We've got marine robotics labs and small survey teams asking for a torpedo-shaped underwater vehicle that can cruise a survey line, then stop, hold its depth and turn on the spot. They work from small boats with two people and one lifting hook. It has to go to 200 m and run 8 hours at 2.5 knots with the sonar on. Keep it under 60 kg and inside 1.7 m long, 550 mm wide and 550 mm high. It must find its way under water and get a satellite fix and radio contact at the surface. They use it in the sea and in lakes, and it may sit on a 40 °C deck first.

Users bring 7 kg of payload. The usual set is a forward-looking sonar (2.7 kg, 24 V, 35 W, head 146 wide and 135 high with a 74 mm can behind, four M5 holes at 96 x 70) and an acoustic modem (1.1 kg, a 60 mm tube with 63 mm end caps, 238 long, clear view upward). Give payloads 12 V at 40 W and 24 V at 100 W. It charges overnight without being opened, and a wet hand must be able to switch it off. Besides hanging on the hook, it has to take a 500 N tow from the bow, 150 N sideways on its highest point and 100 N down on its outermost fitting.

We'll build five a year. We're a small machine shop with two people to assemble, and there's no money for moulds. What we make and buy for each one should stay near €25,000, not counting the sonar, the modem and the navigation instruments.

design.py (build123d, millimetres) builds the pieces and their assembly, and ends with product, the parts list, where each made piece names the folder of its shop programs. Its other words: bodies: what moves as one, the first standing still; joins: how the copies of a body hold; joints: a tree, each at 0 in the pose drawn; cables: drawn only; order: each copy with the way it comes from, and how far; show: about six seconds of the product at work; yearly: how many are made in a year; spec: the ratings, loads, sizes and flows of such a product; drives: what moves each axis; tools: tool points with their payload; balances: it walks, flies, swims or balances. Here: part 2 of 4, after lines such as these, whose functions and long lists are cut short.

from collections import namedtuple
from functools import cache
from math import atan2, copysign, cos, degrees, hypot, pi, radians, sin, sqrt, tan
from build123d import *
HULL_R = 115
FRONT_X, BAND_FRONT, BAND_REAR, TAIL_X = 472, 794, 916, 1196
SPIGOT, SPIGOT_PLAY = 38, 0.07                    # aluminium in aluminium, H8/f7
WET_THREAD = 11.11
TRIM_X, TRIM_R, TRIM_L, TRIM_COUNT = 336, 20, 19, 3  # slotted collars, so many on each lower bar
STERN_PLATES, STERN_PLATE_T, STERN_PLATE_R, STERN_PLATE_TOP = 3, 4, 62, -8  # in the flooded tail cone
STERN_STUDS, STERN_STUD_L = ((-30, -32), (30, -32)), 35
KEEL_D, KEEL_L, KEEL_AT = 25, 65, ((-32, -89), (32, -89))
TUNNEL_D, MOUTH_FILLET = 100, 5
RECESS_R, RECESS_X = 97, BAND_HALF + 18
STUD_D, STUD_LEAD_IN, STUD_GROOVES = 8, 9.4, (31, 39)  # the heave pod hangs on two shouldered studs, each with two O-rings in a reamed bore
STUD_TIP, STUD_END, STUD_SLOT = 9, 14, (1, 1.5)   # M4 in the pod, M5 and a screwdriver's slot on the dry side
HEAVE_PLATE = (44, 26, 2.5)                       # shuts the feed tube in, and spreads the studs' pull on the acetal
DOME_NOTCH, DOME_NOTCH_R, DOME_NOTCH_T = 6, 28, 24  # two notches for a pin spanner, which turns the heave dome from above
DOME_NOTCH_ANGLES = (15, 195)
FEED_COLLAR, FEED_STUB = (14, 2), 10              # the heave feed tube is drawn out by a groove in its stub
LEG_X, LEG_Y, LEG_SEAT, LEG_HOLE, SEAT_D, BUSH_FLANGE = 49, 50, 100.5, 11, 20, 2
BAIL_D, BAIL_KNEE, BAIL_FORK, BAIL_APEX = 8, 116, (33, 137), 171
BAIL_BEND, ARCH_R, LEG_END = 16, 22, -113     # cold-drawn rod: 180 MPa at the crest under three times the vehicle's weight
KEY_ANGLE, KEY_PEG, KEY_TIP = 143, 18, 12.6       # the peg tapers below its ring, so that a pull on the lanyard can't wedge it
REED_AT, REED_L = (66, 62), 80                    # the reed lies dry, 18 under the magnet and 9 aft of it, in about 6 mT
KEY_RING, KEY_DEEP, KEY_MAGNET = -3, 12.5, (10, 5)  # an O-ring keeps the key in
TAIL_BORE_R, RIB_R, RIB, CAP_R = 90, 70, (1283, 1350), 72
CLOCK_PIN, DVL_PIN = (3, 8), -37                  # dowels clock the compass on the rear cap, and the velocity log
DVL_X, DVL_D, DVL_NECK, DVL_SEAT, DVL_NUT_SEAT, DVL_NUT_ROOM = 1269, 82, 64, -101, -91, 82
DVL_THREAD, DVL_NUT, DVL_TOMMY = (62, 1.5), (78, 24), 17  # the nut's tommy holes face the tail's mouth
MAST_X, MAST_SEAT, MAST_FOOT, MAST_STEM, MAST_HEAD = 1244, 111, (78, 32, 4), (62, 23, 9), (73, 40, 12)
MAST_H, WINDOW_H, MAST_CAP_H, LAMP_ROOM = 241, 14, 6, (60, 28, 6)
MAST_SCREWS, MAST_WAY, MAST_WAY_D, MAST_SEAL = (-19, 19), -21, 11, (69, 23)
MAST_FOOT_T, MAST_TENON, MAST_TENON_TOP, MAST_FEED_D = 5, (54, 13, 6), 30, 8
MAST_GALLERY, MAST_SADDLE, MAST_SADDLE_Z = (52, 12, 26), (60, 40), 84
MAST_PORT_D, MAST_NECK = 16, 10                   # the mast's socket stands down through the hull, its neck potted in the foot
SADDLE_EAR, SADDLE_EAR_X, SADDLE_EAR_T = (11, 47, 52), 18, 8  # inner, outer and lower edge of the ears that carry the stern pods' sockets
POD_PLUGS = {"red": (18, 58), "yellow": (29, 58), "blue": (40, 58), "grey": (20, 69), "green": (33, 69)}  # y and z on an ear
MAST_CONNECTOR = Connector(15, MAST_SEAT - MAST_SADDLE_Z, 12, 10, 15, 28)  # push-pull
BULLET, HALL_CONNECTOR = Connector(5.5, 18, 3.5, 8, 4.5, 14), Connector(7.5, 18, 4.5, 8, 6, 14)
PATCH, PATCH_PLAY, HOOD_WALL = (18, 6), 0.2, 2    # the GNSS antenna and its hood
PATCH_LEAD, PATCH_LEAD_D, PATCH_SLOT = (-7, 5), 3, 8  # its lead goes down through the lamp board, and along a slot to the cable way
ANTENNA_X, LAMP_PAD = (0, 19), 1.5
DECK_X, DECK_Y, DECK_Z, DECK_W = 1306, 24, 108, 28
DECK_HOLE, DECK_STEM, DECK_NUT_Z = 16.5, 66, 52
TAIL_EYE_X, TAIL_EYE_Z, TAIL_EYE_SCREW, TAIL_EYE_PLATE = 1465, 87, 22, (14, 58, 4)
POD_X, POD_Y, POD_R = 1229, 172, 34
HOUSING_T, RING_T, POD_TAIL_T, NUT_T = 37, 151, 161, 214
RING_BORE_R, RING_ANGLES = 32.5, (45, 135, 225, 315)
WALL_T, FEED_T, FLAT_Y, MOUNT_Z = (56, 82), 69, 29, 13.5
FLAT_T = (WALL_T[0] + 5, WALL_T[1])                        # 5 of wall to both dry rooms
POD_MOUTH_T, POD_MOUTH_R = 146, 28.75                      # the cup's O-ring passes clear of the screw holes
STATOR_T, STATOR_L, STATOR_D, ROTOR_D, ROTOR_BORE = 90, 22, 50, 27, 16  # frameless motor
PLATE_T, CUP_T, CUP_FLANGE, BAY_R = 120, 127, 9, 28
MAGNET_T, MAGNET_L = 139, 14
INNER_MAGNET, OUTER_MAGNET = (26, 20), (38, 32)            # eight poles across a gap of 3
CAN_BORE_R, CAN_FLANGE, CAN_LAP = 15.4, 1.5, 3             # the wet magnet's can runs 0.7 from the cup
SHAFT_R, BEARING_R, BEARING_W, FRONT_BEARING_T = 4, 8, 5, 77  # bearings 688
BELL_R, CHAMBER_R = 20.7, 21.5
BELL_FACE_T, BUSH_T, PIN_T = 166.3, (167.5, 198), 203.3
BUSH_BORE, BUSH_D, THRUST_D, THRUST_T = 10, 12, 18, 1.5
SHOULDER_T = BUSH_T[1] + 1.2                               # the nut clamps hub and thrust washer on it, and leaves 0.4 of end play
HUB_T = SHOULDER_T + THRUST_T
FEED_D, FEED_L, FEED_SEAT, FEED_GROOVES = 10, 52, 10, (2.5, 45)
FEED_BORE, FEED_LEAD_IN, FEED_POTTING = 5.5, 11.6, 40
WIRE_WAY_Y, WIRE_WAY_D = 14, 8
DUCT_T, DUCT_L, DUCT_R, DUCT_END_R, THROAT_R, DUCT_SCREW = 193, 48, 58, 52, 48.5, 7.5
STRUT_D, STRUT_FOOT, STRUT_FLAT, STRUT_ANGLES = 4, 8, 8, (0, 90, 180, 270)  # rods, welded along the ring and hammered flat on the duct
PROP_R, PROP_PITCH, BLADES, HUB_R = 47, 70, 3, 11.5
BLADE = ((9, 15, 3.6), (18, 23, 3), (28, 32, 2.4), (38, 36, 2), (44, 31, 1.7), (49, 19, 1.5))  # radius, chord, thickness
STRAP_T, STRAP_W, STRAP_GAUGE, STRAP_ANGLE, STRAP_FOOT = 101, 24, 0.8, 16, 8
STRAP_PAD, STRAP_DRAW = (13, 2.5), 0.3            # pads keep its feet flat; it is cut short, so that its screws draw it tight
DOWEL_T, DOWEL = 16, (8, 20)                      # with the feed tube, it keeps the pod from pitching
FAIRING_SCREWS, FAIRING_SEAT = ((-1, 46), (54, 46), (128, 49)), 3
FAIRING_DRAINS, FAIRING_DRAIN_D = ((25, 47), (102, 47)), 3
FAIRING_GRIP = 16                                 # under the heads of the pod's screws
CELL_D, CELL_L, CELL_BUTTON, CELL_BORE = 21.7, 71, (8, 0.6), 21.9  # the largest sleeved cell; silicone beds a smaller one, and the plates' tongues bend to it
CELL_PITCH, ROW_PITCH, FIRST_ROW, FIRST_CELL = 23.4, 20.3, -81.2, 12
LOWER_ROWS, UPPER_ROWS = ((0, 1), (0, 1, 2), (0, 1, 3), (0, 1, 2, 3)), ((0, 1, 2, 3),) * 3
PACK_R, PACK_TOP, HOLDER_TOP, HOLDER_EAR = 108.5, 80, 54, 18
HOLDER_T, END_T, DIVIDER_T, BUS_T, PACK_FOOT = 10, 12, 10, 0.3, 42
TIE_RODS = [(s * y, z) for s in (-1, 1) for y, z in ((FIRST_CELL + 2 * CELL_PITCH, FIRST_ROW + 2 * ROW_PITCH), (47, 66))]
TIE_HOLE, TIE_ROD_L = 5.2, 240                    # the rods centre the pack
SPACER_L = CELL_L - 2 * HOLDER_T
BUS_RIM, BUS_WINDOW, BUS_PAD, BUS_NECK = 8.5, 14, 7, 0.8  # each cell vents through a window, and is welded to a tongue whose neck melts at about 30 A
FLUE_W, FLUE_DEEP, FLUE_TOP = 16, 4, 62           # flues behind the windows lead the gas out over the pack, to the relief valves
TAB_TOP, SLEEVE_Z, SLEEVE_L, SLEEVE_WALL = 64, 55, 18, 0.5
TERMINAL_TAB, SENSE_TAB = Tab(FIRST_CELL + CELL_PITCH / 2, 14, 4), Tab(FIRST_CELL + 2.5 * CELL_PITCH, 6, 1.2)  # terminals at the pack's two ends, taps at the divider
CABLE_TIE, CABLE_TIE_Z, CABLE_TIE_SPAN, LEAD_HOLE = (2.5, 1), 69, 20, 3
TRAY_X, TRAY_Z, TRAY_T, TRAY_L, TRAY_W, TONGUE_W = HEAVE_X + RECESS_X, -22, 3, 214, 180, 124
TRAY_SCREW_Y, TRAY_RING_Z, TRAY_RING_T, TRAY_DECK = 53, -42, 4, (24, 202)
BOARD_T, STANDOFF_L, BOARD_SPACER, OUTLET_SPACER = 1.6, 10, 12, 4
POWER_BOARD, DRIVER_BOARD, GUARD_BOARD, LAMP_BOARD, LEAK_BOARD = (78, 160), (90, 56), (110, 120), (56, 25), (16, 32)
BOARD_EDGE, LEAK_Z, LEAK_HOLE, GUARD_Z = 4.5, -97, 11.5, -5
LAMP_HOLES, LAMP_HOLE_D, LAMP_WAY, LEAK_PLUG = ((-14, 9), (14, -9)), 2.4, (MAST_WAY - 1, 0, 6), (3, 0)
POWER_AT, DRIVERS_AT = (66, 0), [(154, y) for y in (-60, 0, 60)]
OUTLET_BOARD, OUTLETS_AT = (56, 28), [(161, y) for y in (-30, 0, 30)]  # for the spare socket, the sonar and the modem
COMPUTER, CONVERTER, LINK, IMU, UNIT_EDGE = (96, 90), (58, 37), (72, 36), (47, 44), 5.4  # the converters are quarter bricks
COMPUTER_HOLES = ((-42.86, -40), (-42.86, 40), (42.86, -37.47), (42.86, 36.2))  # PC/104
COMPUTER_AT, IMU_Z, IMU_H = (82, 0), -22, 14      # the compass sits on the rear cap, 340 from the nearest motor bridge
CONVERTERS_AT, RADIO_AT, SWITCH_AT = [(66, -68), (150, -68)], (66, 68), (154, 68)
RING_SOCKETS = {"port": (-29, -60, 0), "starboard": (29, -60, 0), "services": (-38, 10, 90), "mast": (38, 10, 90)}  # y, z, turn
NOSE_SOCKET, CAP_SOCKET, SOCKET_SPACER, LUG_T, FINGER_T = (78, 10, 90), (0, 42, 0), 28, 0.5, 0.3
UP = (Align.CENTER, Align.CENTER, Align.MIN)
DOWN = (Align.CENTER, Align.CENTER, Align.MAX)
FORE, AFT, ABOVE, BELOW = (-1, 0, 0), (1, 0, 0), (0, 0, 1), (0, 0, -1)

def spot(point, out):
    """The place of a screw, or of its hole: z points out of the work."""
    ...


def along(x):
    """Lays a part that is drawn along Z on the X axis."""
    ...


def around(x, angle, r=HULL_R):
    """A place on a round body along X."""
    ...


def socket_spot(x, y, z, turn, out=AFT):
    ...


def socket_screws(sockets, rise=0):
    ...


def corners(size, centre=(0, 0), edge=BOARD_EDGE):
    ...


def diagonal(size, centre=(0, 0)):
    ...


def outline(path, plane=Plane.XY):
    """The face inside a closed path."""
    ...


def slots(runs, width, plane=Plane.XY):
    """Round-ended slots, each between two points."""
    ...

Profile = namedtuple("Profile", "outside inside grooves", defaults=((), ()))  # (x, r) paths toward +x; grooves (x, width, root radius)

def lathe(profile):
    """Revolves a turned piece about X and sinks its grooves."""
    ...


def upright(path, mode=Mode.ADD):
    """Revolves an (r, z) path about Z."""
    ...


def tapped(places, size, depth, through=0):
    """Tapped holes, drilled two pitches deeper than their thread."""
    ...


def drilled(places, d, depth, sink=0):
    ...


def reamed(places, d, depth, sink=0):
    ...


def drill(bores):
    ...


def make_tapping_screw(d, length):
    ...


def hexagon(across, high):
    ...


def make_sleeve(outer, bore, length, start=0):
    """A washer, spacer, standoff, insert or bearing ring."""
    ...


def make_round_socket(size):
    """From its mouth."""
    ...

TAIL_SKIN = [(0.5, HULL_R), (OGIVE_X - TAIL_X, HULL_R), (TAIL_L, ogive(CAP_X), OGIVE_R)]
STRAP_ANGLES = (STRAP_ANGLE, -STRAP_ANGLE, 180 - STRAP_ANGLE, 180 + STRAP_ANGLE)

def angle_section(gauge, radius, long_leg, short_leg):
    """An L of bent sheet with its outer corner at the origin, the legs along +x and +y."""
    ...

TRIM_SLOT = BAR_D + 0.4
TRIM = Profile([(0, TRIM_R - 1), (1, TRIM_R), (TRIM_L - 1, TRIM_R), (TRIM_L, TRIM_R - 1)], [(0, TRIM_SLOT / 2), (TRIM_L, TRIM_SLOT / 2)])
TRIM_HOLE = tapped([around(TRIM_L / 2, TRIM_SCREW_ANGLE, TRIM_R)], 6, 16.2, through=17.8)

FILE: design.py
KEEL_HOLE = tapped([spot((0, 0, 0), AFT)], 6, 14)


def make_trim_weight():
    """Hooks over a frame bar, so that it comes off without the frame being opened."""
    with BuildPart() as weight:
        lathe(TRIM)
        Box(TRIM_L, TRIM_SLOT, TRIM_R, align=(Align.MIN, Align.CENTER, Align.MAX), mode=Mode.SUBTRACT)
        drill(TRIM_HOLE)
    return weight.part


def make_stern_weight():
    with BuildPart() as weight:
        with BuildSketch(Plane.YZ) as face:
            Circle(STERN_PLATE_R)
            with Locations((0, STERN_PLATE_TOP)):
                Rectangle(2 * HULL_R, HULL_R, align=(Align.CENTER, Align.MAX), mode=Mode.INTERSECT)
            fillet(face.vertices().group_by(Axis.Y)[-1], 4)
            with Locations(*STERN_STUDS):
                Circle(2.9, mode=Mode.SUBTRACT)
        extrude(amount=STERN_PLATE_T)
    return weight.part


def make_keel_weight():
    with BuildPart() as weight:
        lathe(Profile([(-KEEL_L, KEEL_D / 2), (0, KEEL_D / 2)]))
        drill(KEEL_HOLE)
    return weight.part


def make_wet_socket():
    with BuildPart() as socket:
        hexagon(19, 9)
        upright([(0, 30), (7.75, 30), (7.75, 0), (WET_THREAD / 2, 0), (WET_THREAD / 2, -19), (0, -19)])
    return socket.part


def make_wet_plug(length):
    with BuildPart() as plug:
        upright([(0, length), (5, length), (7.75, length - 8), (7.75, 28), (11, 26), (11, 0), (7.75, 0), (7.75, 21), (0, 21)])
    return plug.part


def make_anode():
    with BuildPart() as anode:
        upright([(2.75, 0), (2.75, 9), (12, 9), (15, 6), (15, 0)])
    return anode.part


# ================================================================ lifting bail, key, tail eye
STIRRUP = [(LEG_X, -LEG_Y, LEG_END), (LEG_X, -LEG_Y, BAIL_KNEE), (BAIL_FORK[0], 0, BAIL_FORK[1]), (LEG_X, LEG_Y, BAIL_KNEE), (LEG_X, LEG_Y, LEG_END)]


def arch_foot():
    """Where the arch stands on a stirrup's crest."""
    knee, fork = Vector(STIRRUP[1]), Vector(STIRRUP[2])
    down = Vector(knee.X, 0, knee.Z) - fork
    crest = fork + down.normalized() * BAIL_BEND * ((knee - fork).length / LEG_Y - 1)
    return crest + (Vector(0, 0, BAIL_APEX) - crest).normalized() * (BAIL_D / 2)


ARCH = [(-arch_foot().X, 0, arch_foot().Z), (0, 0, BAIL_APEX), tuple(arch_foot())]


def bent_rod(points, radius, d=BAIL_D):
    with BuildPart() as rod:
        with BuildLine() as path:
            FilletPolyline(*points, radius=radius)
        with BuildSketch(Plane(points[0], z_dir=Vector(points[1]) - Vector(points[0]))):
            Circle(d / 2)
        sweep(path=path.wire())
    return rod.part


def make_bail_stirrup():
    return bent_rod(STIRRUP, BAIL_BEND)


def make_bail_arch():
    return bent_rod(ARCH, ARCH_R)


BAIL_BUSH = Profile([(-10, 5), (-9.5, 5.45), (0, 5.45), (0, 7.5), (BUSH_FLANGE - 0.5, 7.5), (BUSH_FLANGE, 7)], [(-10, 4.1), (BUSH_FLANGE, 4.1)])


def make_bail_bush():
    with BuildPart() as bush:
        lathe(BAIL_BUSH)
    return bush.part


def make_key():
    """The magnetic on-off key: a curved grip with a lanyard eye, and a peg that holds the magnet."""
    with BuildPart() as key:
        with BuildSketch(Plane.YZ):
            with Locations((0, -HULL_R)):
                Circle(HULL_R + 7)
                Circle(HULL_R, mode=Mode.SUBTRACT)
            Rectangle(42, 30, mode=Mode.INTERSECT)
        extrude(amount=10, both=True)
        fillet(key.edges().filter_by(Axis.Z), 3)
        peg, root = KEY_PEG / 2 - 0.25, KEY_PEG / 2 - 1.5
        upright([(0, 1), (peg, 1), (peg, KEY_RING + 1.35), (root, KEY_RING + 1.35), (root, KEY_RING - 1.35), (peg, KEY_RING - 1.35), (peg, KEY_RING - 2),
                 (KEY_TIP / 2, -KEY_DEEP), (0, -KEY_DEEP)])
        with Locations((0, 0, -KEY_DEEP)):
            Cylinder(KEY_MAGNET[0] / 2 + 0.15, KEY_MAGNET[1] + 0.2, align=UP, mode=Mode.SUBTRACT)
        with Locations((0, 0, KEY_RING - 3.1)):  # a vent past the O-ring, or trapped air would push the key out
            Cylinder(0.9, KEY_PEG, rotation=(0, 90, 0), mode=Mode.SUBTRACT)
            Cylinder(0.75, 15, align=UP, mode=Mode.SUBTRACT)
        with Locations((0, 24, 2)):
            Cylinder(6.5, 3.5)
            Cylinder(2.5, 3.5, mode=Mode.SUBTRACT)
    return key.part


def make_reed_switch():
    with BuildPart() as switch:
        upright([(0, 0), (5, 0), (5, -10), (4, -11), (4, -REED_L), (0, -REED_L)])
        Box(10, 1.6, 2, align=DOWN, mode=Mode.SUBTRACT)
    return switch.part


def make_tail_eye_plate():
    with BuildPart() as plate:
        with BuildSketch():
            RectangleRounded(*TAIL_EYE_PLATE[:2], 4)
            with Locations((0, -TAIL_EYE_SCREW), (0, TAIL_EYE_SCREW)):
                Circle(2.75, mode=Mode.SUBTRACT)
        extrude(amount=TAIL_EYE_PLATE[2])
    return plate.part


# ================================================================ mast and deck fittings
MAST_SECTIONS = ((MAST_FOOT_T, MAST_FOOT), (13, (66, 26, 7)), (24, MAST_STEM), (222, MAST_STEM), (230, MAST_HEAD), (MAST_H, MAST_HEAD))
ANTENNA_D, ANTENNA_L, ANTENNA_TOP, MAST_GLUE, WINDOW_ROOF = 9, (110, 170), MAST_H - 2, 0.15, 3
HOOD_ROOM = (PATCH[0] + 2 * PATCH_PLAY, PATCH[0] + 2 * PATCH_PLAY, 2)
HOOD, HOOD_H = (HOOD_ROOM[0] + 2 * HOOD_WALL, HOOD_ROOM[1] + 2 * HOOD_WALL, 4), WINDOW_H - WINDOW_ROOF - LAMP_PAD - BOARD_T
MAST_FOOT_HOLES = [*tapped([spot((x, 0, 0), BELOW) for x in MAST_SCREWS], 6, 14), *drilled([spot((0, 0, 0), BELOW)], MAST_FEED_D, MAST_TENON_TOP + 1)]


def make_mast_foot():
    """Shuts the hull under the mast: its milled face lies on the O-ring, and its socket's neck is potted in its one hole."""
    with BuildPart() as foot:
        for size, top in ((MAST_FOOT, MAST_FOOT_T), (MAST_TENON, MAST_TENON_TOP)):
            with BuildSketch():
                RectangleRounded(*size)
            extrude(amount=top)
        drill(MAST_FOOT_HOLES)
    return foot.part


def mast_ways(mode):
    """The cable way, the antenna bores, the gallery between them and the slot for the GNSS lead"""
    floor = MAST_TENON_TOP + MAST_GLUE
    with BuildSketch(Plane.XY.offset(floor)) as gallery:
        SlotOverall(*MAST_GALLERY[:2])
    extrude(gallery.sketch, MAST_GALLERY[2], mode=mode)
    for x, d in ((MAST_WAY, MAST_WAY_D), *((x, ANTENNA_D + 0.2) for x in ANTENNA_X)):
        with Locations((x, 0, floor + 2)):
            Cylinder(d / 2, MAST_H + LAMP_PAD - floor - 2, align=UP, mode=mode)
    extrude(slots([(PATCH_LEAD, (MAST_WAY, 0))], PATCH_LEAD_D, Plane.XY.offset(MAST_H + LAMP_PAD)), -PATCH_SLOT, mode=mode)


def make_mast():
    # bonded on its foot and filled with resin, it holds no air and no pressure; it is changed as one unit
    with BuildPart() as mast:
        for z, size in MAST_SECTIONS:
            with BuildSketch(Plane.XY.offset(z)):
                RectangleRounded(*size)
        loft(ruled=True)
        with BuildSketch(Plane.XY.offset(MAST_H)):  # pilot for the window
            RectangleRounded(LAMP_ROOM[0] - 0.4, LAMP_ROOM[1] - 0.4, LAMP_ROOM[2])
        extrude(amount=LAMP_PAD)
        with BuildSketch():  # socket for the foot's tenon
            offset(RectangleRounded(*MAST_TENON), MAST_GLUE)
        extrude(amount=MAST_TENON_TOP + MAST_GLUE, mode=Mode.SUBTRACT)
        mast_ways(Mode.SUBTRACT)
        with Locations(*((x, y, MAST_H + LAMP_PAD) for x, y in LAMP_HOLES)):
            Cylinder(0.85, 7, align=DOWN, mode=Mode.SUBTRACT)
    return mast.part


def make_mast_potting():
    """Poured through the foot under vacuum, round the leads, the dipoles and the lamps; the socket is then pushed home in it."""
    lamps = [make_lamp_board(), *(Pos(x, y, BOARD_T) * make_tapping_screw(2.2, 6.5) for x, y in LAMP_HOLES)]
    with BuildPart() as resin:
        with Locations((0, 0, MAST_NECK)):
            Cylinder(MAST_FEED_D / 2, MAST_TENON_TOP + 1 - MAST_NECK, align=UP)
        mast_ways(Mode.ADD)
        with BuildSketch(Plane.XY.offset(MAST_H + LAMP_PAD)):
            RectangleRounded(*LAMP_ROOM)
        extrude(amount=WINDOW_H - WINDOW_ROOF - LAMP_PAD)
        for x, length in zip(ANTENNA_X, ANTENNA_L):
            with Locations((x, 0, ANTENNA_TOP - length)):
                Cylinder(ANTENNA_D / 2 + 0.1, length + MAST_H + LAMP_PAD - ANTENNA_TOP, align=UP, mode=Mode.SUBTRACT)
        add([Pos(0, 0, MAST_H + LAMP_PAD) * part for part in lamps], mode=Mode.SUBTRACT)
        with BuildSketch(Plane.XY.offset(MAST_H + LAMP_PAD + BOARD_T)):
            RectangleRounded(*HOOD)
        extrude(amount=HOOD_H, mode=Mode.SUBTRACT)
        with Locations(*((x, y, MAST_H + LAMP_PAD) for x, y in LAMP_HOLES)):  # the screws' heads shut the board's holes
            Cylinder(LAMP_HOLE_D / 2, BOARD_T, align=UP, mode=Mode.SUBTRACT)
    return resin.part


def make_mast_socket():
    with BuildPart() as socket:
        add(make_round_socket(MAST_CONNECTOR))
        with Locations((0, 0, -MAST_CONNECTOR.socket_l)):
            Cylinder(MAST_FEED_D / 2 - 0.1, MAST_NECK, align=DOWN)
    return socket.part


def pod_socket_spots(*colours):
    """The mouths of the stern pods' sockets on the saddle's ears, port first."""
    return [spot((SADDLE_EAR_X - SADDLE_EAR_T / 2 - 2, s * POD_PLUGS[colour][0], POD_PLUGS[colour][1]), FORE) for s in (-1, 1) for colour in colours]


BULLET_SPOTS, HALL_SPOTS = pod_socket_spots("red", "yellow", "blue", "green"), pod_socket_spots("grey")


def make_mast_saddle():
    """Gives the mast's screws a flat seat in the round bore, and turns the stern pods' sockets to the tail's mouth."""
    inner, outer, lower = SADDLE_EAR
    with BuildPart() as saddle:
        with BuildSketch(Plane.YZ):
            Circle(TAIL_BORE_R)
            with Locations((0, MAST_SADDLE_Z)):
                Rectangle(MAST_SADDLE[1], TAIL_BORE_R, align=(Align.CENTER, Align.MIN), mode=Mode.INTERSECT)
        extrude(amount=MAST_SADDLE[0] / 2, both=True)
        with BuildSketch(Plane.YZ.offset(SADDLE_EAR_X)):
            with Locations(*((s * (inner + outer) / 2, lower) for s in (-1, 1))):
                RectangleRounded(outer - inner, TAIL_BORE_R, 4, align=(Align.CENTER, Align.MIN))
            Circle(TAIL_BORE_R, mode=Mode.INTERSECT)
        extrude(amount=SADDLE_EAR_T / 2, both=True)
        drill([*drilled([spot((x, 0, TAIL_BORE_R), ABOVE) for x in MAST_SCREWS], 6.6, 8), *drilled([spot((0, 0, TAIL_BORE_R), ABOVE)], MAST_PORT_D, 8)])
        for spots, size in ((BULLET_SPOTS, BULLET), (HALL_SPOTS, HALL_CONNECTOR)):
            drill(drilled(spots, size.socket_d + 0.3, size.socket_l))
    return saddle.part


def make_mast_window():
    with BuildPart() as window:
        with BuildSketch():
            RectangleRounded(*MAST_HEAD)
        extrude(amount=WINDOW_H)
        with BuildSketch():
            RectangleRounded(*LAMP_ROOM)
        extrude(amount=WINDOW_H - WINDOW_ROOF, mode=Mode.SUBTRACT)
    return window.part


def make_mast_cap():
    with BuildPart() as cap:
        with BuildSketch():
            RectangleRounded(*MAST_HEAD)
        extrude(amount=MAST_CAP_H)
        fillet(cap.edges().group_by(Axis.Z)[-1], 2)
    return cap.part


def make_mast_seal():
    """An O-ring as it lies in its oval groove."""
    with BuildPart() as seal:
        with BuildSketch(mode=Mode.PRIVATE) as oval:
            SlotOverall(*MAST_SEAL)
        with BuildSketch(Plane((0, MAST_SEAL[1] / 2, 0), z_dir=AFT)):
            Circle(1)
        sweep(path=oval.wire())
    return seal.part


def make_gnss_patch():
    with BuildPart() as patch:
        with BuildSketch():
            RectangleRounded(PATCH[0], PATCH[0], 2)
        extrude(amount=PATCH[1])
    return patch.part


def make_patch_hood():
    """Keeps the resin, which would detune it, off the GNSS antenna."""
    with BuildPart() as hood:
        with BuildSketch():
            RectangleRounded(*HOOD)
        extrude(amount=HOOD_H)
        with BuildSketch():
            RectangleRounded(*HOOD_ROOM)
        extrude(amount=PATCH[1], mode=Mode.SUBTRACT)
    return hood.part


CHARGE_PINS = (5, [(-6, 0), (6, 0)])              # diameter, places: the charger's plug doesn't enter the data socket
DATA_PINS = (2, [(y, z) for y in (-9, -3, 3, 9) for z in (-3, 3)])


def make_deck_socket(d, pins):
    with BuildPart() as socket:
        with BuildSketch():
            with Locations((1, 0)):
                RectangleRounded(36, DECK_W, 4)
        extrude(amount=18)
        fillet(socket.edges().group_by(Axis.Z)[-1], 2)
        Cylinder(8, DECK_STEM, align=DOWN)
        with Locations(*(spot((19, y, 9 + z), AFT) for y, z in pins)):
            Cylinder(d / 2, 12, align=DOWN, mode=Mode.SUBTRACT)
    return socket.part


def make_deck_saddle():
    """Gives the deck connectors' nuts a flat seat in the round bore."""
    with BuildPart() as saddle:
        with BuildSketch(Plane.YZ):
            Circle(RIB_R)
            with Locations((0, DECK_NUT_Z)):
                Rectangle(2 * DECK_Y + 32, RIB_R, align=(Align.CENTER, Align.MIN), mode=Mode.INTERSECT)
        extrude(amount=16, both=True)
        drill(drilled([spot((0, y, RIB_R), ABOVE) for y in (-DECK_Y, DECK_Y)], DECK_HOLE, RIB_R))
    return saddle.part


def make_deck_nut():
    with BuildPart() as nut:
        hexagon(24, 8)
        Cylinder(8, 8, align=UP, mode=Mode.SUBTRACT)
    return nut.part


def make_deck_plug(d, pins):
    """The blanking plug of a deck connector, with its moulded tail."""
    with BuildPart() as plug:
        extrude(outline([(0, -14), (0, 14), (32, 14), (44, 6), (44, -6), (32, -14)]), 17.5, dir=ABOVE)
        fillet(plug.edges().group_by(Axis.Z)[-1].sort_by(Axis.X)[1:], 2)
        with Locations(spot((40, 0, 10.5), AFT)):
            Cylinder(6, 22, align=UP)
            Cylinder(5, 88, align=UP)
        with Locations(*(spot((0, y, 8.5 + z), AFT) for y, z in pins)):
            Cylinder(d / 2, 11, align=DOWN)
    return plug.part


def make_velocity_log():
    """A phased-array Doppler log, from its seat."""
    face, neck, nut = -HULL_R - DVL_SEAT, DVL_NECK / 2 - 0.05, DVL_NUT_SEAT - DVL_SEAT
    with BuildPart() as log:
        upright([(0, 76), (8, 76), (8, 68), (29, 68), (29, nut + 10), (31, nut + 10), (31, nut - 1), (neck, nut - 1), (neck, 6.3), (30.05, 6.3), (30.05, 3), (neck, 3), (neck, 0),
                 (DVL_D / 2, 0), (DVL_D / 2, face), (DVL_D / 2 - 1.5, face), (DVL_D / 2 - 1.5, face + 3), (0, face + 3)])
        with Locations((DVL_PIN, 0, 0)):
            Cylinder(CLOCK_PIN[0] / 2 + 0.02, CLOCK_PIN[1] / 2 + 0.5, align=DOWN, mode=Mode.SUBTRACT)
    return log.part


LOG_NUT_THREAD = 10
LOG_NUT = Profile([(0, DVL_NUT[0] / 2 - 0.5), (0.5, DVL_NUT[0] / 2), (DVL_NUT[1], DVL_NUT[0] / 2)],
                  [(0, DVL_THREAD[0] / 2), (LOG_NUT_THREAD, DVL_THREAD[0] / 2), (LOG_NUT_THREAD, DVL_THREAD[0] / 2 + 0.5), (DVL_NUT[1], DVL_THREAD[0] / 2 + 0.5)])
LOG_NUT_HOLES = drilled([around(DVL_TOMMY, a, DVL_NUT[0] / 2) for a in range(0, 360, 30)], 6, 9)


def make_log_nut():
    with BuildPart() as nut:
        lathe(LOG_NUT)
        drill(LOG_NUT_HOLES)
    return nut.part


def make_port_fitting(high):
    """A depth sensor, vacuum port or relief valve: hexagon with a face seal, M10 stem."""
    with BuildPart() as fitting:
        hexagon(17, 8)
        upright([(0, high), (6, high), (7, high - 1), (7, 0), (5, 0), (5, -16), (0, -16)])
        with Locations((0, 0, high)):
            Cylinder(2, 3, align=DOWN, mode=Mode.SUBTRACT)
    return fitting.part


# ================================================================ thruster
POD_THREAD = (56, 1.5)
DOME = Profile([(0, 0), (POD_R, POD_R, POD_R), (HOUSING_T, POD_R), (HOUSING_T, 28.95), (HOUSING_T + 8, 28.95), (HOUSING_T + 8, 28), (HOUSING_T + 15, 28), (HOUSING_T + 16, 27)],
               [(0, 0), (16, 0), (16, 14), (28, 21), (HOUSING_T + 16, 21)], [(HOUSING_T + 2.5, 2.65, 27.45), (HOUSING_T + 8, 2.65, 26.8)])


def make_pod_dome():
    with BuildPart() as dome:
        lathe(DOME._replace(inside=DOME.inside[1:]))
    return dome.part


DOME_NOTCHES = [[tuple(around(0, a, r).position)[1:] for r in (DOME_NOTCH_R, POD_R + DOME_NOTCH)] for a in DOME_NOTCH_ANGLES]


def make_heave_dome():
    with BuildPart() as dome:
        add(make_pod_dome())
        extrude(slots(DOME_NOTCHES, DOME_NOTCH, Plane.YZ), DOME_NOTCH_T, dir=AFT, mode=Mode.SUBTRACT)
    return dome.part


HOUSING_FRONT = [(HOUSING_T, 29.4), (HOUSING_T + 1.2, 29), (HOUSING_T + 9, 29), (HOUSING_T + 9, 28), (WALL_T[0] - 3, 28), (WALL_T[0] - 3, 28.5), (WALL_T[0], 28.5), (WALL_T[0], 6.5)]
SPRING_T, SEAT_END_T, SPRING_R = FRONT_BEARING_T - 0.9, FRONT_BEARING_T - 0.3, BEARING_R - 0.25  # the front bearing floats on its wave spring
HOUSING_REAR = [(SPRING_T, 6.5), (SPRING_T, SPRING_R), (SEAT_END_T, SPRING_R), (SEAT_END_T, BEARING_R), (WALL_T[1] - 0.4, BEARING_R), (WALL_T[1], BEARING_R + 0.4),
                (WALL_T[1], 24), (STATOR_T, 24), (STATOR_T, STATOR_D / 2 + 0.025), (PLATE_T - 0.5, STATOR_D / 2 + 0.025),
                (PLATE_T, STATOR_D / 2 + 0.5), (PLATE_T, BAY_R), (POD_MOUTH_T - 2.5, BAY_R), (POD_MOUTH_T, POD_MOUTH_R),
                (POD_TAIL_T - 1, POD_MOUTH_R), (POD_TAIL_T, POD_MOUTH_R + 0.4)]
HOUSING = Profile([(HOUSING_T, POD_R), (RING_T, POD_R), (RING_T, RING_BORE_R - 0.04), (POD_TAIL_T - 0.5, RING_BORE_R - 0.04), (POD_TAIL_T, RING_BORE_R - 0.5)],
                  [*HOUSING_FRONT, *HOUSING_REAR])
RING_SCREW_T, MOUNT_THREAD = (RING_T + POD_TAIL_T) / 2, 10.2
MOUNT_SPOTS = [spot((FEED_T, FLAT_Y, z), (0, 1, 0)) for z in (MOUNT_Z, -MOUNT_Z)]
FEED_SPOT, POD_BOND = spot((FEED_T, FLAT_Y, 0), (0, 1, 0)), spot((WALL_T[0], -WIRE_WAY_Y, 0), FORE)
HOUSING_HOLES = [
    *drilled([spot((WALL_T[0], WIRE_WAY_Y, 0), FORE)], WIRE_WAY_D, WALL_T[1] - WALL_T[0] + 1),
    *reamed([FEED_SPOT], FEED_D, FEED_SEAT + 0.5, FEED_LEAD_IN),
    *tapped([POD_BOND], 3, 6.5),
    *tapped(MOUNT_SPOTS, 4, MOUNT_THREAD),
    *drilled([around(RING_SCREW_T, a, RING_BORE_R) for a in RING_ANGLES], 3.2, 6)]


def pod_flat():
    with Locations((FLAT_T[0], FLAT_Y, 0)):
        Box(FLAT_T[1] - FLAT_T[0], 10, 2 * POD_R, align=(Align.MIN, Align.MIN, Align.CENTER), mode=Mode.SUBTRACT)


def make_pod_housing():
    with BuildPart() as housing:
        lathe(HOUSING)
        pod_flat()
        drill(HOUSING_HOLES)
    return housing.part


def make_stator():
    with BuildPart() as stator:
        r, bore = STATOR_D / 2, ROTOR_D / 2 + 0.5
        lathe(Profile([(-4.5, r - 2), (0, r - 2), (0, r), (STATOR_L, r), (STATOR_L, r - 2), (STATOR_L + 4.5, r - 2)],
                      [(-4.5, bore + 1.5), (0, bore + 1.5), (0, bore), (STATOR_L, bore), (STATOR_L, bore + 1.5), (STATOR_L + 4.5, bore + 1.5)]))
    return stator.part


def make_bearing_outer_ring():
    with BuildPart() as ring:
        upright([(BEARING_R, 0), (5.5, 0), (5.5, 1.7), (4.8, 1.7), (4.8, 3.3), (5.5, 3.3), (5.5, BEARING_W), (BEARING_R, BEARING_W)])
    return ring.part


def make_bearing_inner_ring():
    with BuildPart() as ring:
        upright([(SHAFT_R, 0), (5.3, 0), (5.3, 1.68), (4.78, 1.68), (4.78, 3.32), (5.3, 3.32), (5.3, BEARING_W), (SHAFT_R, BEARING_W)])
    return ring.part


JOURNAL_R, SHAFT_END_T = SHAFT_R + 0.003, 148
MOTOR_SHAFT = Profile([(FRONT_BEARING_T, JOURNAL_R - 0.3), (FRONT_BEARING_T + 0.3, JOURNAL_R), (WALL_T[1], JOURNAL_R), (WALL_T[1], 5.2), (STATOR_T - 3, 5.2), (STATOR_T - 3, 9), (STATOR_T, 9),
                       (STATOR_T, ROTOR_BORE / 2 - 0.02), (STATOR_T + STATOR_L, ROTOR_BORE / 2 - 0.02), (STATOR_T + STATOR_L + 3, 5.2), (PLATE_T, 5.2), (PLATE_T, JOURNAL_R),
                       (PLATE_T + BEARING_W + 0.5, JOURNAL_R), (PLATE_T + BEARING_W + 1, SHAFT_R - 0.015), (SHAFT_END_T - 0.5, SHAFT_R - 0.015), (SHAFT_END_T, SHAFT_R - 0.5)])
SET_SCREW_T, SHAFT_FLAT = 133.5, 3.5


def make_motor_shaft():
    with BuildPart() as shaft:
        lathe(MOTOR_SHAFT)
        with Locations((SET_SCREW_T, 0, SHAFT_FLAT)):
            Box(6, 10, 2, align=UP, mode=Mode.SUBTRACT)
    return shaft.part


BEARING_PLATE = Profile([(PLATE_T, BAY_R - 0.5), (PLATE_T + 0.5, BAY_R - 0.02), (CUP_T, BAY_R - 0.02)],
                        [(PLATE_T, BEARING_R + 0.4), (PLATE_T + 0.4, BEARING_R + 0.015), (PLATE_T + BEARING_W, BEARING_R + 0.015), (PLATE_T + BEARING_W, 6.8), (CUP_T, 6.8)])


def make_bearing_plate():
    with BuildPart() as plate:
        lathe(BEARING_PLATE)
    return plate.part


CARRIER_T = PLATE_T + BEARING_W
INNER_SEAT_R, OUTER_SEAT_R = INNER_MAGNET[1] / 2 - 0.03, OUTER_MAGNET[0] / 2 + 0.03  # room for the glue
INNER_ROTOR = Profile([(CARRIER_T, 5.2), (CARRIER_T + 3.5, 5.2), (CARRIER_T + 3.5, 12), (MAGNET_T, 12), (MAGNET_T, INNER_SEAT_R),
                       (MAGNET_T + MAGNET_L - 0.5, INNER_SEAT_R), (MAGNET_T + MAGNET_L, INNER_SEAT_R - 0.5)],
                      [(CARRIER_T, SHAFT_R + 0.01), (MAGNET_T + MAGNET_L, SHAFT_R + 0.01)])
INNER_ROTOR_HOLE = tapped([around(SET_SCREW_T, 90, 12)], 4, 9.5, through=10.6)


def make_inner_rotor():
    with BuildPart() as rotor:
        lathe(INNER_ROTOR)
        drill(INNER_ROTOR_HOLE)
    return rotor.part


CUP_END_T = MAGNET_T + MAGNET_L + 4.5
CUP = Profile([(CUP_T, BAY_R - 0.5), (CUP_T + 1, BAY_R - 0.04), (CUP_T + CUP_FLANGE, BAY_R - 0.04), (CUP_T + CUP_FLANGE, 14.7), (CUP_END_T - 0.5, 14.7), (CUP_END_T, 14.2)],
              [(CUP_T, 14.2), (CUP_T + 0.5, 13.7), (CUP_END_T - 2.5, 13.7), (CUP_END_T - 2.5, 0), (CUP_END_T, 0)], [(CUP_T + 3.5, 2.65, BAY_R - 1.55)])


def make_sealing_cup():
    with BuildPart() as cup:
        lathe(CUP._replace(inside=CUP.inside[:-1], outside=[*CUP.outside, (CUP_END_T, 0)]))
    return cup.part


WET_R, STUB_R, PROP_SHAFT_END = BUSH_BORE / 2 - 0.03, SHAFT_R - 0.03, NUT_T + 10
BELL_T, BELL_BORE_R, CAN_END_T = MAGNET_T - CAN_FLANGE, OUTER_MAGNET[1] / 2, MAGNET_T + MAGNET_L + CAN_LAP
OUTER_ROTOR = Profile([(BELL_T, BELL_R), (BELL_FACE_T - 4, BELL_R), (BELL_FACE_T - 1, BELL_R - 3), (BELL_FACE_T - 1, THRUST_D / 2), (BELL_FACE_T, THRUST_D / 2),
                       (BELL_FACE_T, WET_R), (SHOULDER_T, WET_R), (SHOULDER_T, STUB_R), (PROP_SHAFT_END - 0.8, STUB_R), (PROP_SHAFT_END, STUB_R - 0.8)],
                      [(BELL_T, OUTER_SEAT_R + 0.3), (BELL_T + 0.3, OUTER_SEAT_R), (MAGNET_T + MAGNET_L, OUTER_SEAT_R), (MAGNET_T + MAGNET_L, BELL_BORE_R),
                       (CUP_END_T + 1.5, BELL_BORE_R), (CUP_END_T + 1.5, 0), (PROP_SHAFT_END, 0)])
DRIVE_PIN = (2.5, 16)
OUTER_ROTOR_HOLE = reamed([around(PIN_T, 90, STUB_R)], DRIVE_PIN[0] - 0.02, 9)


def make_outer_rotor():
    """The wet bell and the propeller shaft, in one piece."""
    with BuildPart() as rotor:
        lathe(OUTER_ROTOR)
        drill(OUTER_ROTOR_HOLE)
    return rotor.part


MAGNET_CAN = Profile([(BELL_T, OUTER_MAGNET[0] / 2), (MAGNET_T, OUTER_MAGNET[0] / 2), (MAGNET_T, BELL_BORE_R - 0.03), (CAN_END_T - 0.5, BELL_BORE_R - 0.03), (CAN_END_T, BELL_BORE_R - 0.2)],
                     [(BELL_T, CAN_BORE_R), (CAN_END_T, CAN_BORE_R)])


def make_magnet_can():
    """Shuts the wet magnet in its bell: flange and sleeve both lap the bell's bores, and all is potted in epoxy under vacuum."""
    with BuildPart() as can:
        lathe(MAGNET_CAN)
    return can.part


def make_thrust_washer():
    """Turns with the shaft, and carries the thrust ahead on the rear bush's flange."""
    return make_sleeve(THRUST_D, 2 * SHAFT_R + 0.2, THRUST_T)


POD_TAIL = Profile([(CUP_T + CUP_FLANGE, BAY_R - 0.9), (CUP_T + CUP_FLANGE + 0.6, BAY_R - 0.3), (POD_MOUTH_T + 0.5, BAY_R - 0.3), (POD_MOUTH_T + 1.5, POD_MOUTH_R - 0.06),
                    (POD_TAIL_T, POD_MOUTH_R - 0.06), (POD_TAIL_T, POD_R), (BUSH_T[1], 12, 44)],
                   [(CUP_T + CUP_FLANGE, CHAMBER_R), (BUSH_T[0], CHAMBER_R), (BUSH_T[0], BUSH_D / 2), (BUSH_T[1], BUSH_D / 2)])
POD_TAIL_HOLES = [
    *tapped([around(RING_SCREW_T, a, POD_MOUTH_R) for a in RING_ANGLES], 3, 8.9, through=9.9),
    *drilled([around(POD_TAIL_T + 4, a, POD_R) for a in STRUT_ANGLES], 3, 13.5)]  # flood holes


def make_pod_tail():
    with BuildPart() as tail:
        lathe(POD_TAIL)
        drill(POD_TAIL_HOLES)
    return tail.part


def make_bush():
    with BuildPart() as bush:
        bore, seat = BUSH_BORE / 2 + 0.02, BUSH_D / 2 + 0.04
        upright([(bore, 1), (THRUST_D / 2, 1), (THRUST_D / 2, 0), (seat, 0), (seat, -9), (bore, -9)])
    return bush.part


POD_RING = Profile([(RING_T, POD_R), (POD_TAIL_T, POD_R)], [(RING_T, RING_BORE_R), (POD_TAIL_T, RING_BORE_R)])
RING_SCREWS = [around(RING_SCREW_T, a, POD_R) for a in RING_ANGLES]
POD_RING_HOLES = drilled(RING_SCREWS, 3.2, 3)


def make_pod_ring():
    with BuildPart() as ring:
        lathe(POD_RING)
        drill(POD_RING_HOLES)
    return ring.part


STRUT_T, STRUT_W, STRUT_TAPER, STRUT_BEND = 0.4 * STRUT_D, 1.96 * STRUT_D, 1.2 * STRUT_D, 6
STRUT_END = DUCT_T + DUCT_SCREW + STRUT_FLAT / 2
STRUT_ROUND = STRUT_END - STRUT_FLAT - STRUT_TAPER
STRUT_PATH = [(t, 0, r + STRUT_D / 2) for t, r in ((RING_T + 0.5, POD_R), (RING_T + STRUT_FOOT, POD_R), (STRUT_ROUND - 2.5, DUCT_R), (STRUT_END, DUCT_R))]

def make_duct_strut():
    with BuildPart() as strut:
        add(bent_rod([*STRUT_PATH[:-1], (STRUT_ROUND, *STRUT_PATH[-1][1:])], STRUT_BEND, STRUT_D))
        with BuildSketch(Plane.YZ.offset(STRUT_ROUND)), Locations((0, DUCT_R + STRUT_D / 2)):
            Circle(STRUT_D / 2)
        with BuildSketch(Plane.YZ.offset(STRUT_END - STRUT_FLAT)), Locations((0, DUCT_R + STRUT_T / 2)):
            SlotOverall(STRUT_W, STRUT_T)
        loft()
        extrude(strut.faces().sort_by(Axis.X)[-1], STRUT_FLAT)
        with Locations((DUCT_T + DUCT_SCREW, 0, DUCT_R)):
            Cylinder(1.6, STRUT_T, align=UP, mode=Mode.SUBTRACT)
    return strut.part


DUCT = Profile([(0, DUCT_R - 0.8), (0.8, DUCT_R), (12, DUCT_R), (DUCT_L, DUCT_END_R, 160)], [(0, DUCT_R - 2.2), (16, THROAT_R, -22), (24, THROAT_R), (DUCT_L, DUCT_END_R - 2)])
DUCT_HOLES = tapped([around(DUCT_SCREW, a, DUCT_R) for a in STRUT_ANGLES], 3, 9.6, through=10.6)


def make_duct():
    with BuildPart() as duct:
        lathe(DUCT)
        drill(DUCT_HOLES)
    return duct.part


HUB_L = NUT_T - HUB_T


def propeller(hand):
    with BuildPart() as blade:
        for r, chord, thick in BLADE:
            with BuildSketch(Plane.XY.offset(r)):
                with Locations((HUB_L / 2, 0)):
                    Ellipse(chord / 2, thick / 2, rotation=hand * (degrees(atan2(PROP_PITCH, 2 * pi * r)) - 90))
        loft()
        Cylinder(PROP_R, 3 * HUB_L, rotation=(0, 90, 0), mode=Mode.INTERSECT)
    with BuildPart() as prop:
        lathe(Profile([(0, HUB_R), (HUB_L - 3, HUB_R), (HUB_L, HUB_R - 2)], [(0, SHAFT_R + 0.1), (HUB_L, SHAFT_R + 0.1)]))
        with Locations(*(Rot(360 * k / BLADES, 0, 0) for k in range(BLADES))):
            add(blade.part)
        Box(2 * (PIN_T - HUB_T) + DRIVE_PIN[0] + 1, DRIVE_PIN[0] + 0.1, DRIVE_PIN[1] + 1, mode=Mode.SUBTRACT)  # the drive pin stays clear of its slot's floor
    return prop.part


def make_right_propeller():
    return propeller(1)


def make_left_propeller():
    return propeller(-1)


FEED_R = FEED_D / 2 - 0.03


def feed_profile(length, middle=(), grooves=()):
    return Profile([(0, FEED_R - 0.5), (1, FEED_R), *middle, (length - 1, FEED_R), (length, FEED_R - 0.5)],
                   [(0, FEED_BORE / 2), (length, FEED_BORE / 2)], [(x, 2, 3.8) for x in (*FEED_GROOVES, *grooves)])


COLLAR_END = RECESS_X - FLAT_Y + FEED_SEAT - 0.05
COLLAR_START = COLLAR_END - FEED_COLLAR[1] + 0.1
COLLAR = [(COLLAR_START, FEED_R), (COLLAR_START, FEED_COLLAR[0] / 2), (COLLAR_END, FEED_COLLAR[0] / 2), (COLLAR_END, FEED_R)]
FEED_TUBE, HEAVE_FEED_TUBE = feed_profile(FEED_L), feed_profile(COLLAR_END + FEED_STUB, COLLAR, [COLLAR_END + FEED_STUB / 2])
POD_LEADS = (("red", 1.6, (1, 1, 1)), ("yellow", 1.6, (1, -1, -1)), ("blue", 1.6, (-1, 1, -1)), ("grey", 1.6, (-1, -1, 1)), ("green", 1, (0, 0, 0)))  # colour, diameter, place in the bundle


def make_feed_tube():
    """Leads the motor's wires from the pod into the hull, sealed at both ends."""
    with BuildPart() as tube:
        lathe(FEED_TUBE)
    return tube.part


def make_heave_feed_tube():
    with BuildPart() as tube:
        lathe(HEAVE_FEED_TUBE)
    return tube.part


def make_feed_potting():
    """Poured round the leads: it keeps a flooded pod from flooding the hull."""
    with BuildPart() as resin:
        lathe(Profile([(0, FEED_BORE / 2), (FEED_POTTING, FEED_BORE / 2)]))
    return resin.part


@cache
def pod_body():
    with BuildPart() as body:
        lathe(Profile([*DOME.outside[:2], (POD_TAIL_T, POD_R)]))
        pod_flat()
    return body.part


def foil(y, nose, tail, half):
    """Half a streamlined section in the plane at y, with narrow lands at both edges."""
    chord = tail - nose
    with BuildSketch(Plane.XZ.offset(-y)) as section:
        with BuildLine():
            Polyline((tail, 2), (tail, 0), (nose, 0), (nose, 2))
            Spline((nose, 2), *((nose + chord * u, half * v) for u, v in ((0.15, 0.62), (0.35, 0.95), (0.55, 1), (0.8, 0.72))), (tail, 2))
        make_face()
    return section.sketch


def fairing_half(side):
    """Half of the swept bracket between pod and hull, in the port pod's frame."""
    with BuildPart() as half:
        loft([foil(2, 2, 142, 18), foil(66, -33, 148, 23.5)])
        add(pod_body(), mode=Mode.SUBTRACT)
        with Locations((TAIL_X - POD_X, POD_Y, 0)):
            add(tail_body(), mode=Mode.SUBTRACT)
        with Locations(FEED_SPOT):
            Cylinder(FEED_D / 2 + 0.2, 40, align=UP, mode=Mode.SUBTRACT)
        with Locations(spot((DOWEL_T, POD_Y - HULL_R, 0), (0, 1, 0))):
            Cylinder(DOWEL[0] / 2 + 0.05, DOWEL[1] + 1, mode=Mode.SUBTRACT)
        with Locations(MOUNT_SPOTS[0]):
            Cylinder(2.25, 40, align=UP, mode=Mode.SUBTRACT)
            with Locations((0, 0, FAIRING_GRIP)):
                Cylinder(4, 40, align=UP, mode=Mode.SUBTRACT)
        with Locations(*FAIRING_SCREWS):
            Cylinder(1.6 if side > 0 else 1.1, 30, align=UP, mode=Mode.SUBTRACT)
            with Locations((0, 0, FAIRING_SEAT if side > 0 else 9)):
                Cylinder(3.2, 30, align=UP, mode=Mode.SUBTRACT)
        with Locations(*FAIRING_DRAINS):
            Cylinder(FAIRING_DRAIN_D / 2, 30, align=UP, mode=Mode.SUBTRACT)
        if side < 0:
            mirror(about=Plane.XY, mode=Mode.REPLACE)
    return half.part


@cache
def tail_body():
    with BuildPart() as body:
        lathe(Profile([(-SPIGOT, HULL_R), *TAIL_SKIN[1:]]))
    return body.part


def make_fairing_cover():
    return fairing_half(1)


def make_fairing_shell():
    return fairing_half(-1)


def make_heave_pylon():
    """Stands the heave pod off the tunnel's wall."""
    with BuildPart() as pylon:
        with BuildSketch(Plane.XZ.offset(-20)):
            with Locations((FEED_T + 5, 0)):
                Ellipse(38, 21)
        extrude(amount=-TUNNEL_D / 2)
        Cylinder(TUNNEL_D / 2, 300, rotation=(0, 90, 0), mode=Mode.INTERSECT)
        add(pod_body(), mode=Mode.SUBTRACT)
        drill([*drilled([FEED_SPOT * Pos(0, 0, 25)], FEED_D + 0.4, 26), *drilled([p * Pos(0, 0, 25) for p in MOUNT_SPOTS], STUD_D + 0.4, 26)])
    return pylon.part


def make_heave_plate():
    with BuildPart() as plate:
        with BuildSketch():
            SlotOverall(*HEAVE_PLATE[:2])
            Circle(FEED_D / 2 + 0.3, mode=Mode.SUBTRACT)
            with Locations((-MOUNT_Z, 0), (MOUNT_Z, 0)):
                Circle(2.75, mode=Mode.SUBTRACT)
        extrude(amount=HEAVE_PLATE[2])
    return plate.part


STUD_R, STUD_BODY = STUD_D / 2 - 0.03, RECESS_X - FLAT_Y - 1  # the body ends short of the heave plate, so that the nut draws the pod to its pylon
STUD_L = STUD_BODY + STUD_END
HEAVE_STUD = Profile([(-STUD_TIP, 1.5), (0.5 - STUD_TIP, 2), (0, 2), (0, STUD_R - 0.3), (0.3, STUD_R), (STUD_BODY - 1, STUD_R), (STUD_BODY, STUD_R - 0.5),
                      (STUD_BODY, 2.5), (STUD_L - 0.5, 2.5), (STUD_L, 2)], (), [(-1.5, 1.5, 1.5), *((x, 2, 2.8) for x in STUD_GROOVES), (STUD_BODY, 2, 1.95)])


def make_heave_screw():
    """From its shoulder on the pod's flat. It goes in from the dry side with its O-rings on, so that no thread passes a seal."""
    with BuildPart() as stud:
        lathe(HEAVE_STUD)
        with Locations(along(STUD_L)):
            Box(STUD_D, *STUD_SLOT, align=DOWN, mode=Mode.SUBTRACT)
    return stud.part


def strap_path():
    """The strap's middle line in the pod's (y, z): the toe and heel of its upper foot, where the leg meets the pod, and its radius there."""
    a, r = radians(STRAP_ANGLE), POD_R - STRAP_DRAW + STRAP_GAUGE / 2
    screw = Vector(POD_Y, 0) + Vector(-cos(a), sin(a)) * (HULL_R + STRAP_GAUGE / 2)
    along = Vector(sin(a), cos(a))
    heel = screw - along * STRAP_FOOT
    touch = atan2(heel.Y, heel.X) + atan2(sqrt(heel.length**2 - r**2), r)
    return screw + along * (STRAP_FOOT - 1), heel, Vector(cos(touch), sin(touch)) * r, r


def make_pod_strap():
    toe, heel, touch, r = strap_path()
    with BuildPart() as strap:
        with BuildLine(Plane.YZ) as path:
            for s in (1, -1):
                FilletPolyline(*((p.X, s * p.Y) for p in (toe, heel, touch)), radius=1.5 * STRAP_GAUGE)
            ThreePointArc((touch.X, touch.Y), (-r, 0), (touch.X, -touch.Y))
        with BuildSketch(Plane((0, -r, 0), z_dir=ABOVE)):
            Rectangle(STRAP_W, STRAP_GAUGE)
        sweep(path=path.wire())
        drill(drilled([Pos(0, POD_Y, 0) * around(0, a, HULL_R + STRAP_GAUGE) for a in STRAP_ANGLES[:2]], 5.5, 2))
    return strap.part


def make_strap_pad():
    with BuildPart() as pad:
        with BuildSketch():
            RectangleRounded(STRAP_W, STRAP_PAD[0], 1)
            Circle(2.75, mode=Mode.SUBTRACT)
        extrude(amount=STRAP_PAD[1])
    return pad.part


# ================================================================ battery
def site(row, k):
    """(y, z) of a place for a cell on the starboard side."""
    return FIRST_CELL + CELL_PITCH * (k + row % 2 / 2), FIRST_ROW + ROW_PITCH * row


def cell_rows(rows, first):
    """One parallel group of twelve cells."""
    return [site(row, k) for row, cells in enumerate(rows, first) for k in cells]


def both_sides(*runs):
    return [[(s * y, z) for y, z in run] for run in runs for s in (-1, 1)]


def sleeve_seats(tab):
    return both_sides([(tab.y, SLEEVE_Z), (tab.y, PACK_TOP)])


LOWER_CELLS, UPPER_CELLS = cell_rows(LOWER_ROWS, 0), cell_rows(UPPER_ROWS, len(LOWER_ROWS))
GROUPS = [[(s * y, z) for y, z in cells] for s, cells in ((-1, UPPER_CELLS), (-1, LOWER_CELLS), (1, LOWER_CELLS), (1, UPPER_CELLS))]  # in series
LOWER_TAP, THERMISTOR_Z = (0, site(3, 0)[1]), site(6, 0)[1] + CELL_D / 2 + 1.5
FLUES = [*([(-y, z), (y, z)] for y, z in (site(row, k) for row, k in enumerate((1, 2, 1, 3, 3, 3, 3)))),  # along the rows, round the tie rods, and up the middle
         *both_sides([site(2, 3), site(3, 3)]), [(0, FIRST_ROW), (0, FLUE_TOP)]]
GUARD_HOLES = [(v, GUARD_Z + u) for u, v in corners(GUARD_BOARD)]
LEAK_HOLES = [(y, LEAK_Z) for y in (-LEAK_HOLE, LEAK_HOLE)]
LEAD_HOLES = [LOWER_TAP, *((s * TERMINAL_TAB.y + u * CABLE_TIE_SPAN / 2, CABLE_TIE_Z) for s in (-1, 1) for u in (-1, 1))]
PACK_END_HOLES = tapped([*(spot((0, y, z), FORE) for y, z in GUARD_HOLES + LEAK_HOLES), *socket_screws([socket_spot(0, *NOSE_SOCKET, FORE)])], 3, END_T + 1.1)


def make_cell():
    with BuildPart() as cell:
        r, button, shoulder = CELL_D / 2, CELL_BUTTON[0] / 2, CELL_L - CELL_BUTTON[1]
        upright([(0, CELL_L), (button, CELL_L), (button, shoulder), (r, shoulder), (r, 0), (0, 0)])
    return cell.part


def pack_face(top):
    """A plate of the pack, cut off at top."""
    with BuildSketch() as face:
        Circle(PACK_R)
        with Locations((0, top)):
            Rectangle(2 * PACK_R, PACK_R, align=(Align.CENTER, Align.MIN), mode=Mode.SUBTRACT)
        if top < PACK_TOP:
            add(slots([((y, 0), (y, z)) for y, z in TIE_RODS[1::2]], HOLDER_EAR))
            fillet(face.vertices().filter_by_position(Axis.Y, top - 1, top + 1), 5)
        with Locations(*TIE_RODS):
            Circle(TIE_HOLE / 2, mode=Mode.SUBTRACT)
    return face.sketch


def make_cell_holder():
    with BuildPart() as holder:
        with BuildSketch(Plane.YZ):
            add(pack_face(HOLDER_TOP))
            with Locations(*sum(GROUPS, [])):
                Circle(CELL_BORE / 2, mode=Mode.SUBTRACT)
        extrude(amount=HOLDER_T)
    return holder.part


def sink_flues(x, inward, tab):
    """The flues, and seats for two tabs' sleeves, in the face at x."""
    for runs, deep in ((FLUES, FLUE_DEEP), (sleeve_seats(tab), SLEEVE_WALL)):
        extrude(slots(runs, FLUE_W, Plane.YZ.offset(x)), deep, dir=inward, mode=Mode.SUBTRACT)


def make_pack_divider():
    """A closed wall between the two layers, which stands higher than their tabs."""
    with BuildPart() as divider:
        extrude(Plane.YZ * pack_face(PACK_TOP), DIVIDER_T, dir=AFT)
        sink_flues(0, AFT, SENSE_TAB)
        sink_flues(DIVIDER_T, FORE, SENSE_TAB)
    return divider.part


def make_pack_end():
    with BuildPart() as end:
        with BuildSketch(Plane.YZ):
            add(pack_face(PACK_TOP))
            with Locations(*LEAD_HOLES):
                Circle(LEAD_HOLE / 2, mode=Mode.SUBTRACT)
        extrude(amount=END_T)
        sink_flues(END_T, FORE, TERMINAL_TAB)
        drill(PACK_END_HOLES)
    return end.part


def bus_plate(cells, tab=None):
    """A plate of battery strip, which comes nickel-plated, over the ends of these cells. Without a tab, one more tongue takes its lead."""
    with BuildSketch() as centres:
        Polygon(*hull_of(cells), align=None)
    with BuildSketch() as window:
        Circle(BUS_WINDOW / 2)
        Circle(BUS_PAD / 2, mode=Mode.SUBTRACT)
        Rectangle(BUS_NECK, BUS_WINDOW, align=(Align.CENTER, Align.MAX), mode=Mode.SUBTRACT)
    with BuildPart() as bus:
        with BuildSketch(Plane.YZ):
            add(offset(centres.sketch, BUS_RIM, mode=Mode.PRIVATE))
            if tab:
                top_row = max(z for _, z in cells)
                with Locations((tab.y, top_row)):
                    Rectangle(tab.width, TAB_TOP - top_row, align=(Align.CENTER, Align.MIN))
            with Locations(*cells, *([] if tab else [LOWER_TAP])):
                add(window.sketch, mode=Mode.SUBTRACT)
            with Locations(*TIE_RODS):
                Circle(5.5, mode=Mode.SUBTRACT)
        extrude(amount=BUS_T / 2, both=True)
    return bus.part


def hull_of(points):
    """The convex outline of points, anticlockwise."""
    def side(ordered):
        kept = []
        for p in ordered:
            while len(kept) > 1 and (Vector(kept[-1]) - Vector(kept[-2])).cross(Vector(p) - Vector(kept[-2])).Z < 1e-6:
                kept.pop()
            kept.append(p)
        return kept[:-1]
    return side(sorted(points)) + side(sorted(points, reverse=True))


def make_terminal_bus():
    return bus_plate(GROUPS[3], TERMINAL_TAB)


def make_side_bus():
    return bus_plate(GROUPS[2] + GROUPS[3], SENSE_TAB)


def make_lower_bus():
    return bus_plate(GROUPS[1] + GROUPS[2])


def symmetric(half):
    return outline([*half, *((x, -y) for x, y in half[::-1])])


def make_tab_sleeve(tab):
    """Shrunk over a tab and the lead that is soldered on it; from the tab's back."""
    inside = symmetric([(0, tab.width / 2), (BUS_T, tab.width / 2), (BUS_T + tab.lead, tab.lead / 2)])
    with BuildPart() as sleeve:
        with BuildSketch():
            offset(inside, SLEEVE_WALL)
            add(inside, mode=Mode.SUBTRACT)
        extrude(amount=SLEEVE_L)
    return sleeve.part


def make_cable_tie():
    """Through the pack's end and over a terminal's sleeve: it takes the lead's pull off the tab."""
    half, hump = (CABLE_TIE_SPAN - CABLE_TIE[1]) / 2, BUS_T + TERMINAL_TAB.lead + SLEEVE_WALL
    inside = symmetric([(-END_T, half), (0, half), (hump, (TERMINAL_TAB.lead + SLEEVE_WALL) / 2)])
    with BuildPart() as tie:
        with BuildSketch():
            offset(inside, CABLE_TIE[1])
            add(inside, mode=Mode.SUBTRACT)
        extrude(amount=CABLE_TIE[0] / 2, both=True)
        with Locations(spot((-END_T, 0, 0), FORE)):
            Box(4.5, 4.5, 3.5, align=UP)
    return tie.part


def make_pack_spacer():
    return make_sleeve(10, 6, SPACER_L)


def make_pack_foot():
    return make_sleeve(10, 6, PACK_FOOT)


# ================================================================ electronics
POWER_HOLES = [*corners(POWER_BOARD), *((s * (POWER_BOARD[0] / 2 - BOARD_EDGE), 0) for s in (-1, 1))]
BOARD_POSTS = [*((POWER_AT[0] + x, y) for x, y in POWER_HOLES), *(p for at in DRIVERS_AT for p in corners(DRIVER_BOARD, at))]
UNIT_SCREWS = [*((COMPUTER_AT[0] + x, y) for x, y in COMPUTER_HOLES),
               *(p for at in CONVERTERS_AT for p in diagonal(CONVERTER, at)), *diagonal(LINK, RADIO_AT), *diagonal(LINK, SWITCH_AT)]
OUTLET_POSTS = [p for at in OUTLETS_AT for p in corners(OUTLET_BOARD, at)[::3]]
TRAY_LIP, TRAY_FOOT, TRAY_RING_SCREWS = 32, 28, (-45, 0, 45)
TRAY_HOLES = [
    *reamed([spot((x, y, 0), ABOVE) for x, y in BOARD_POSTS], 4.2, TRAY_T + 1),
    *tapped([spot((x, y, 0), ABOVE) for x, y in UNIT_SCREWS + OUTLET_POSTS], 3, TRAY_T + 1.1),
    *tapped([spot((TRAY_L, y, TRAY_RING_Z - TRAY_Z), AFT) for y in TRAY_RING_SCREWS], 3, TRAY_T + 1.1)]


def make_tray():
    with BuildPart() as tray:
        front = Plane((0, TONGUE_W / 2, -TRAY_T), x_dir=AFT, z_dir=(0, -1, 0))
        rear = Plane((TRAY_L, TONGUE_W / 2, 0), x_dir=FORE, z_dir=(0, -1, 0))
        extrude(outline(angle_section(TRAY_T, TRAY_T, TRAY_DECK[0], TRAY_LIP + TRAY_T), front), TONGUE_W, dir=(0, -1, 0))
        extrude(outline(angle_section(TRAY_T, TRAY_T, TRAY_L - TRAY_DECK[1], TRAY_FOOT), rear), TONGUE_W, dir=(0, -1, 0))
        with BuildSketch():
            with Locations((sum(TRAY_DECK) / 2, 0)):
                RectangleRounded(TRAY_DECK[1] - TRAY_DECK[0], TRAY_W, 3)
        extrude(amount=-TRAY_T)
        drill(drilled([spot((TRAY_T, y, -TRAY_Z), AFT) for y in (-TRAY_SCREW_Y, TRAY_SCREW_Y)], 5.5, TRAY_T + 1))
        drill(TRAY_HOLES)
    return tray.part


RING_SOCKET_SPOTS = [socket_spot(TRAY_RING_T, *at) for at in RING_SOCKETS.values()]
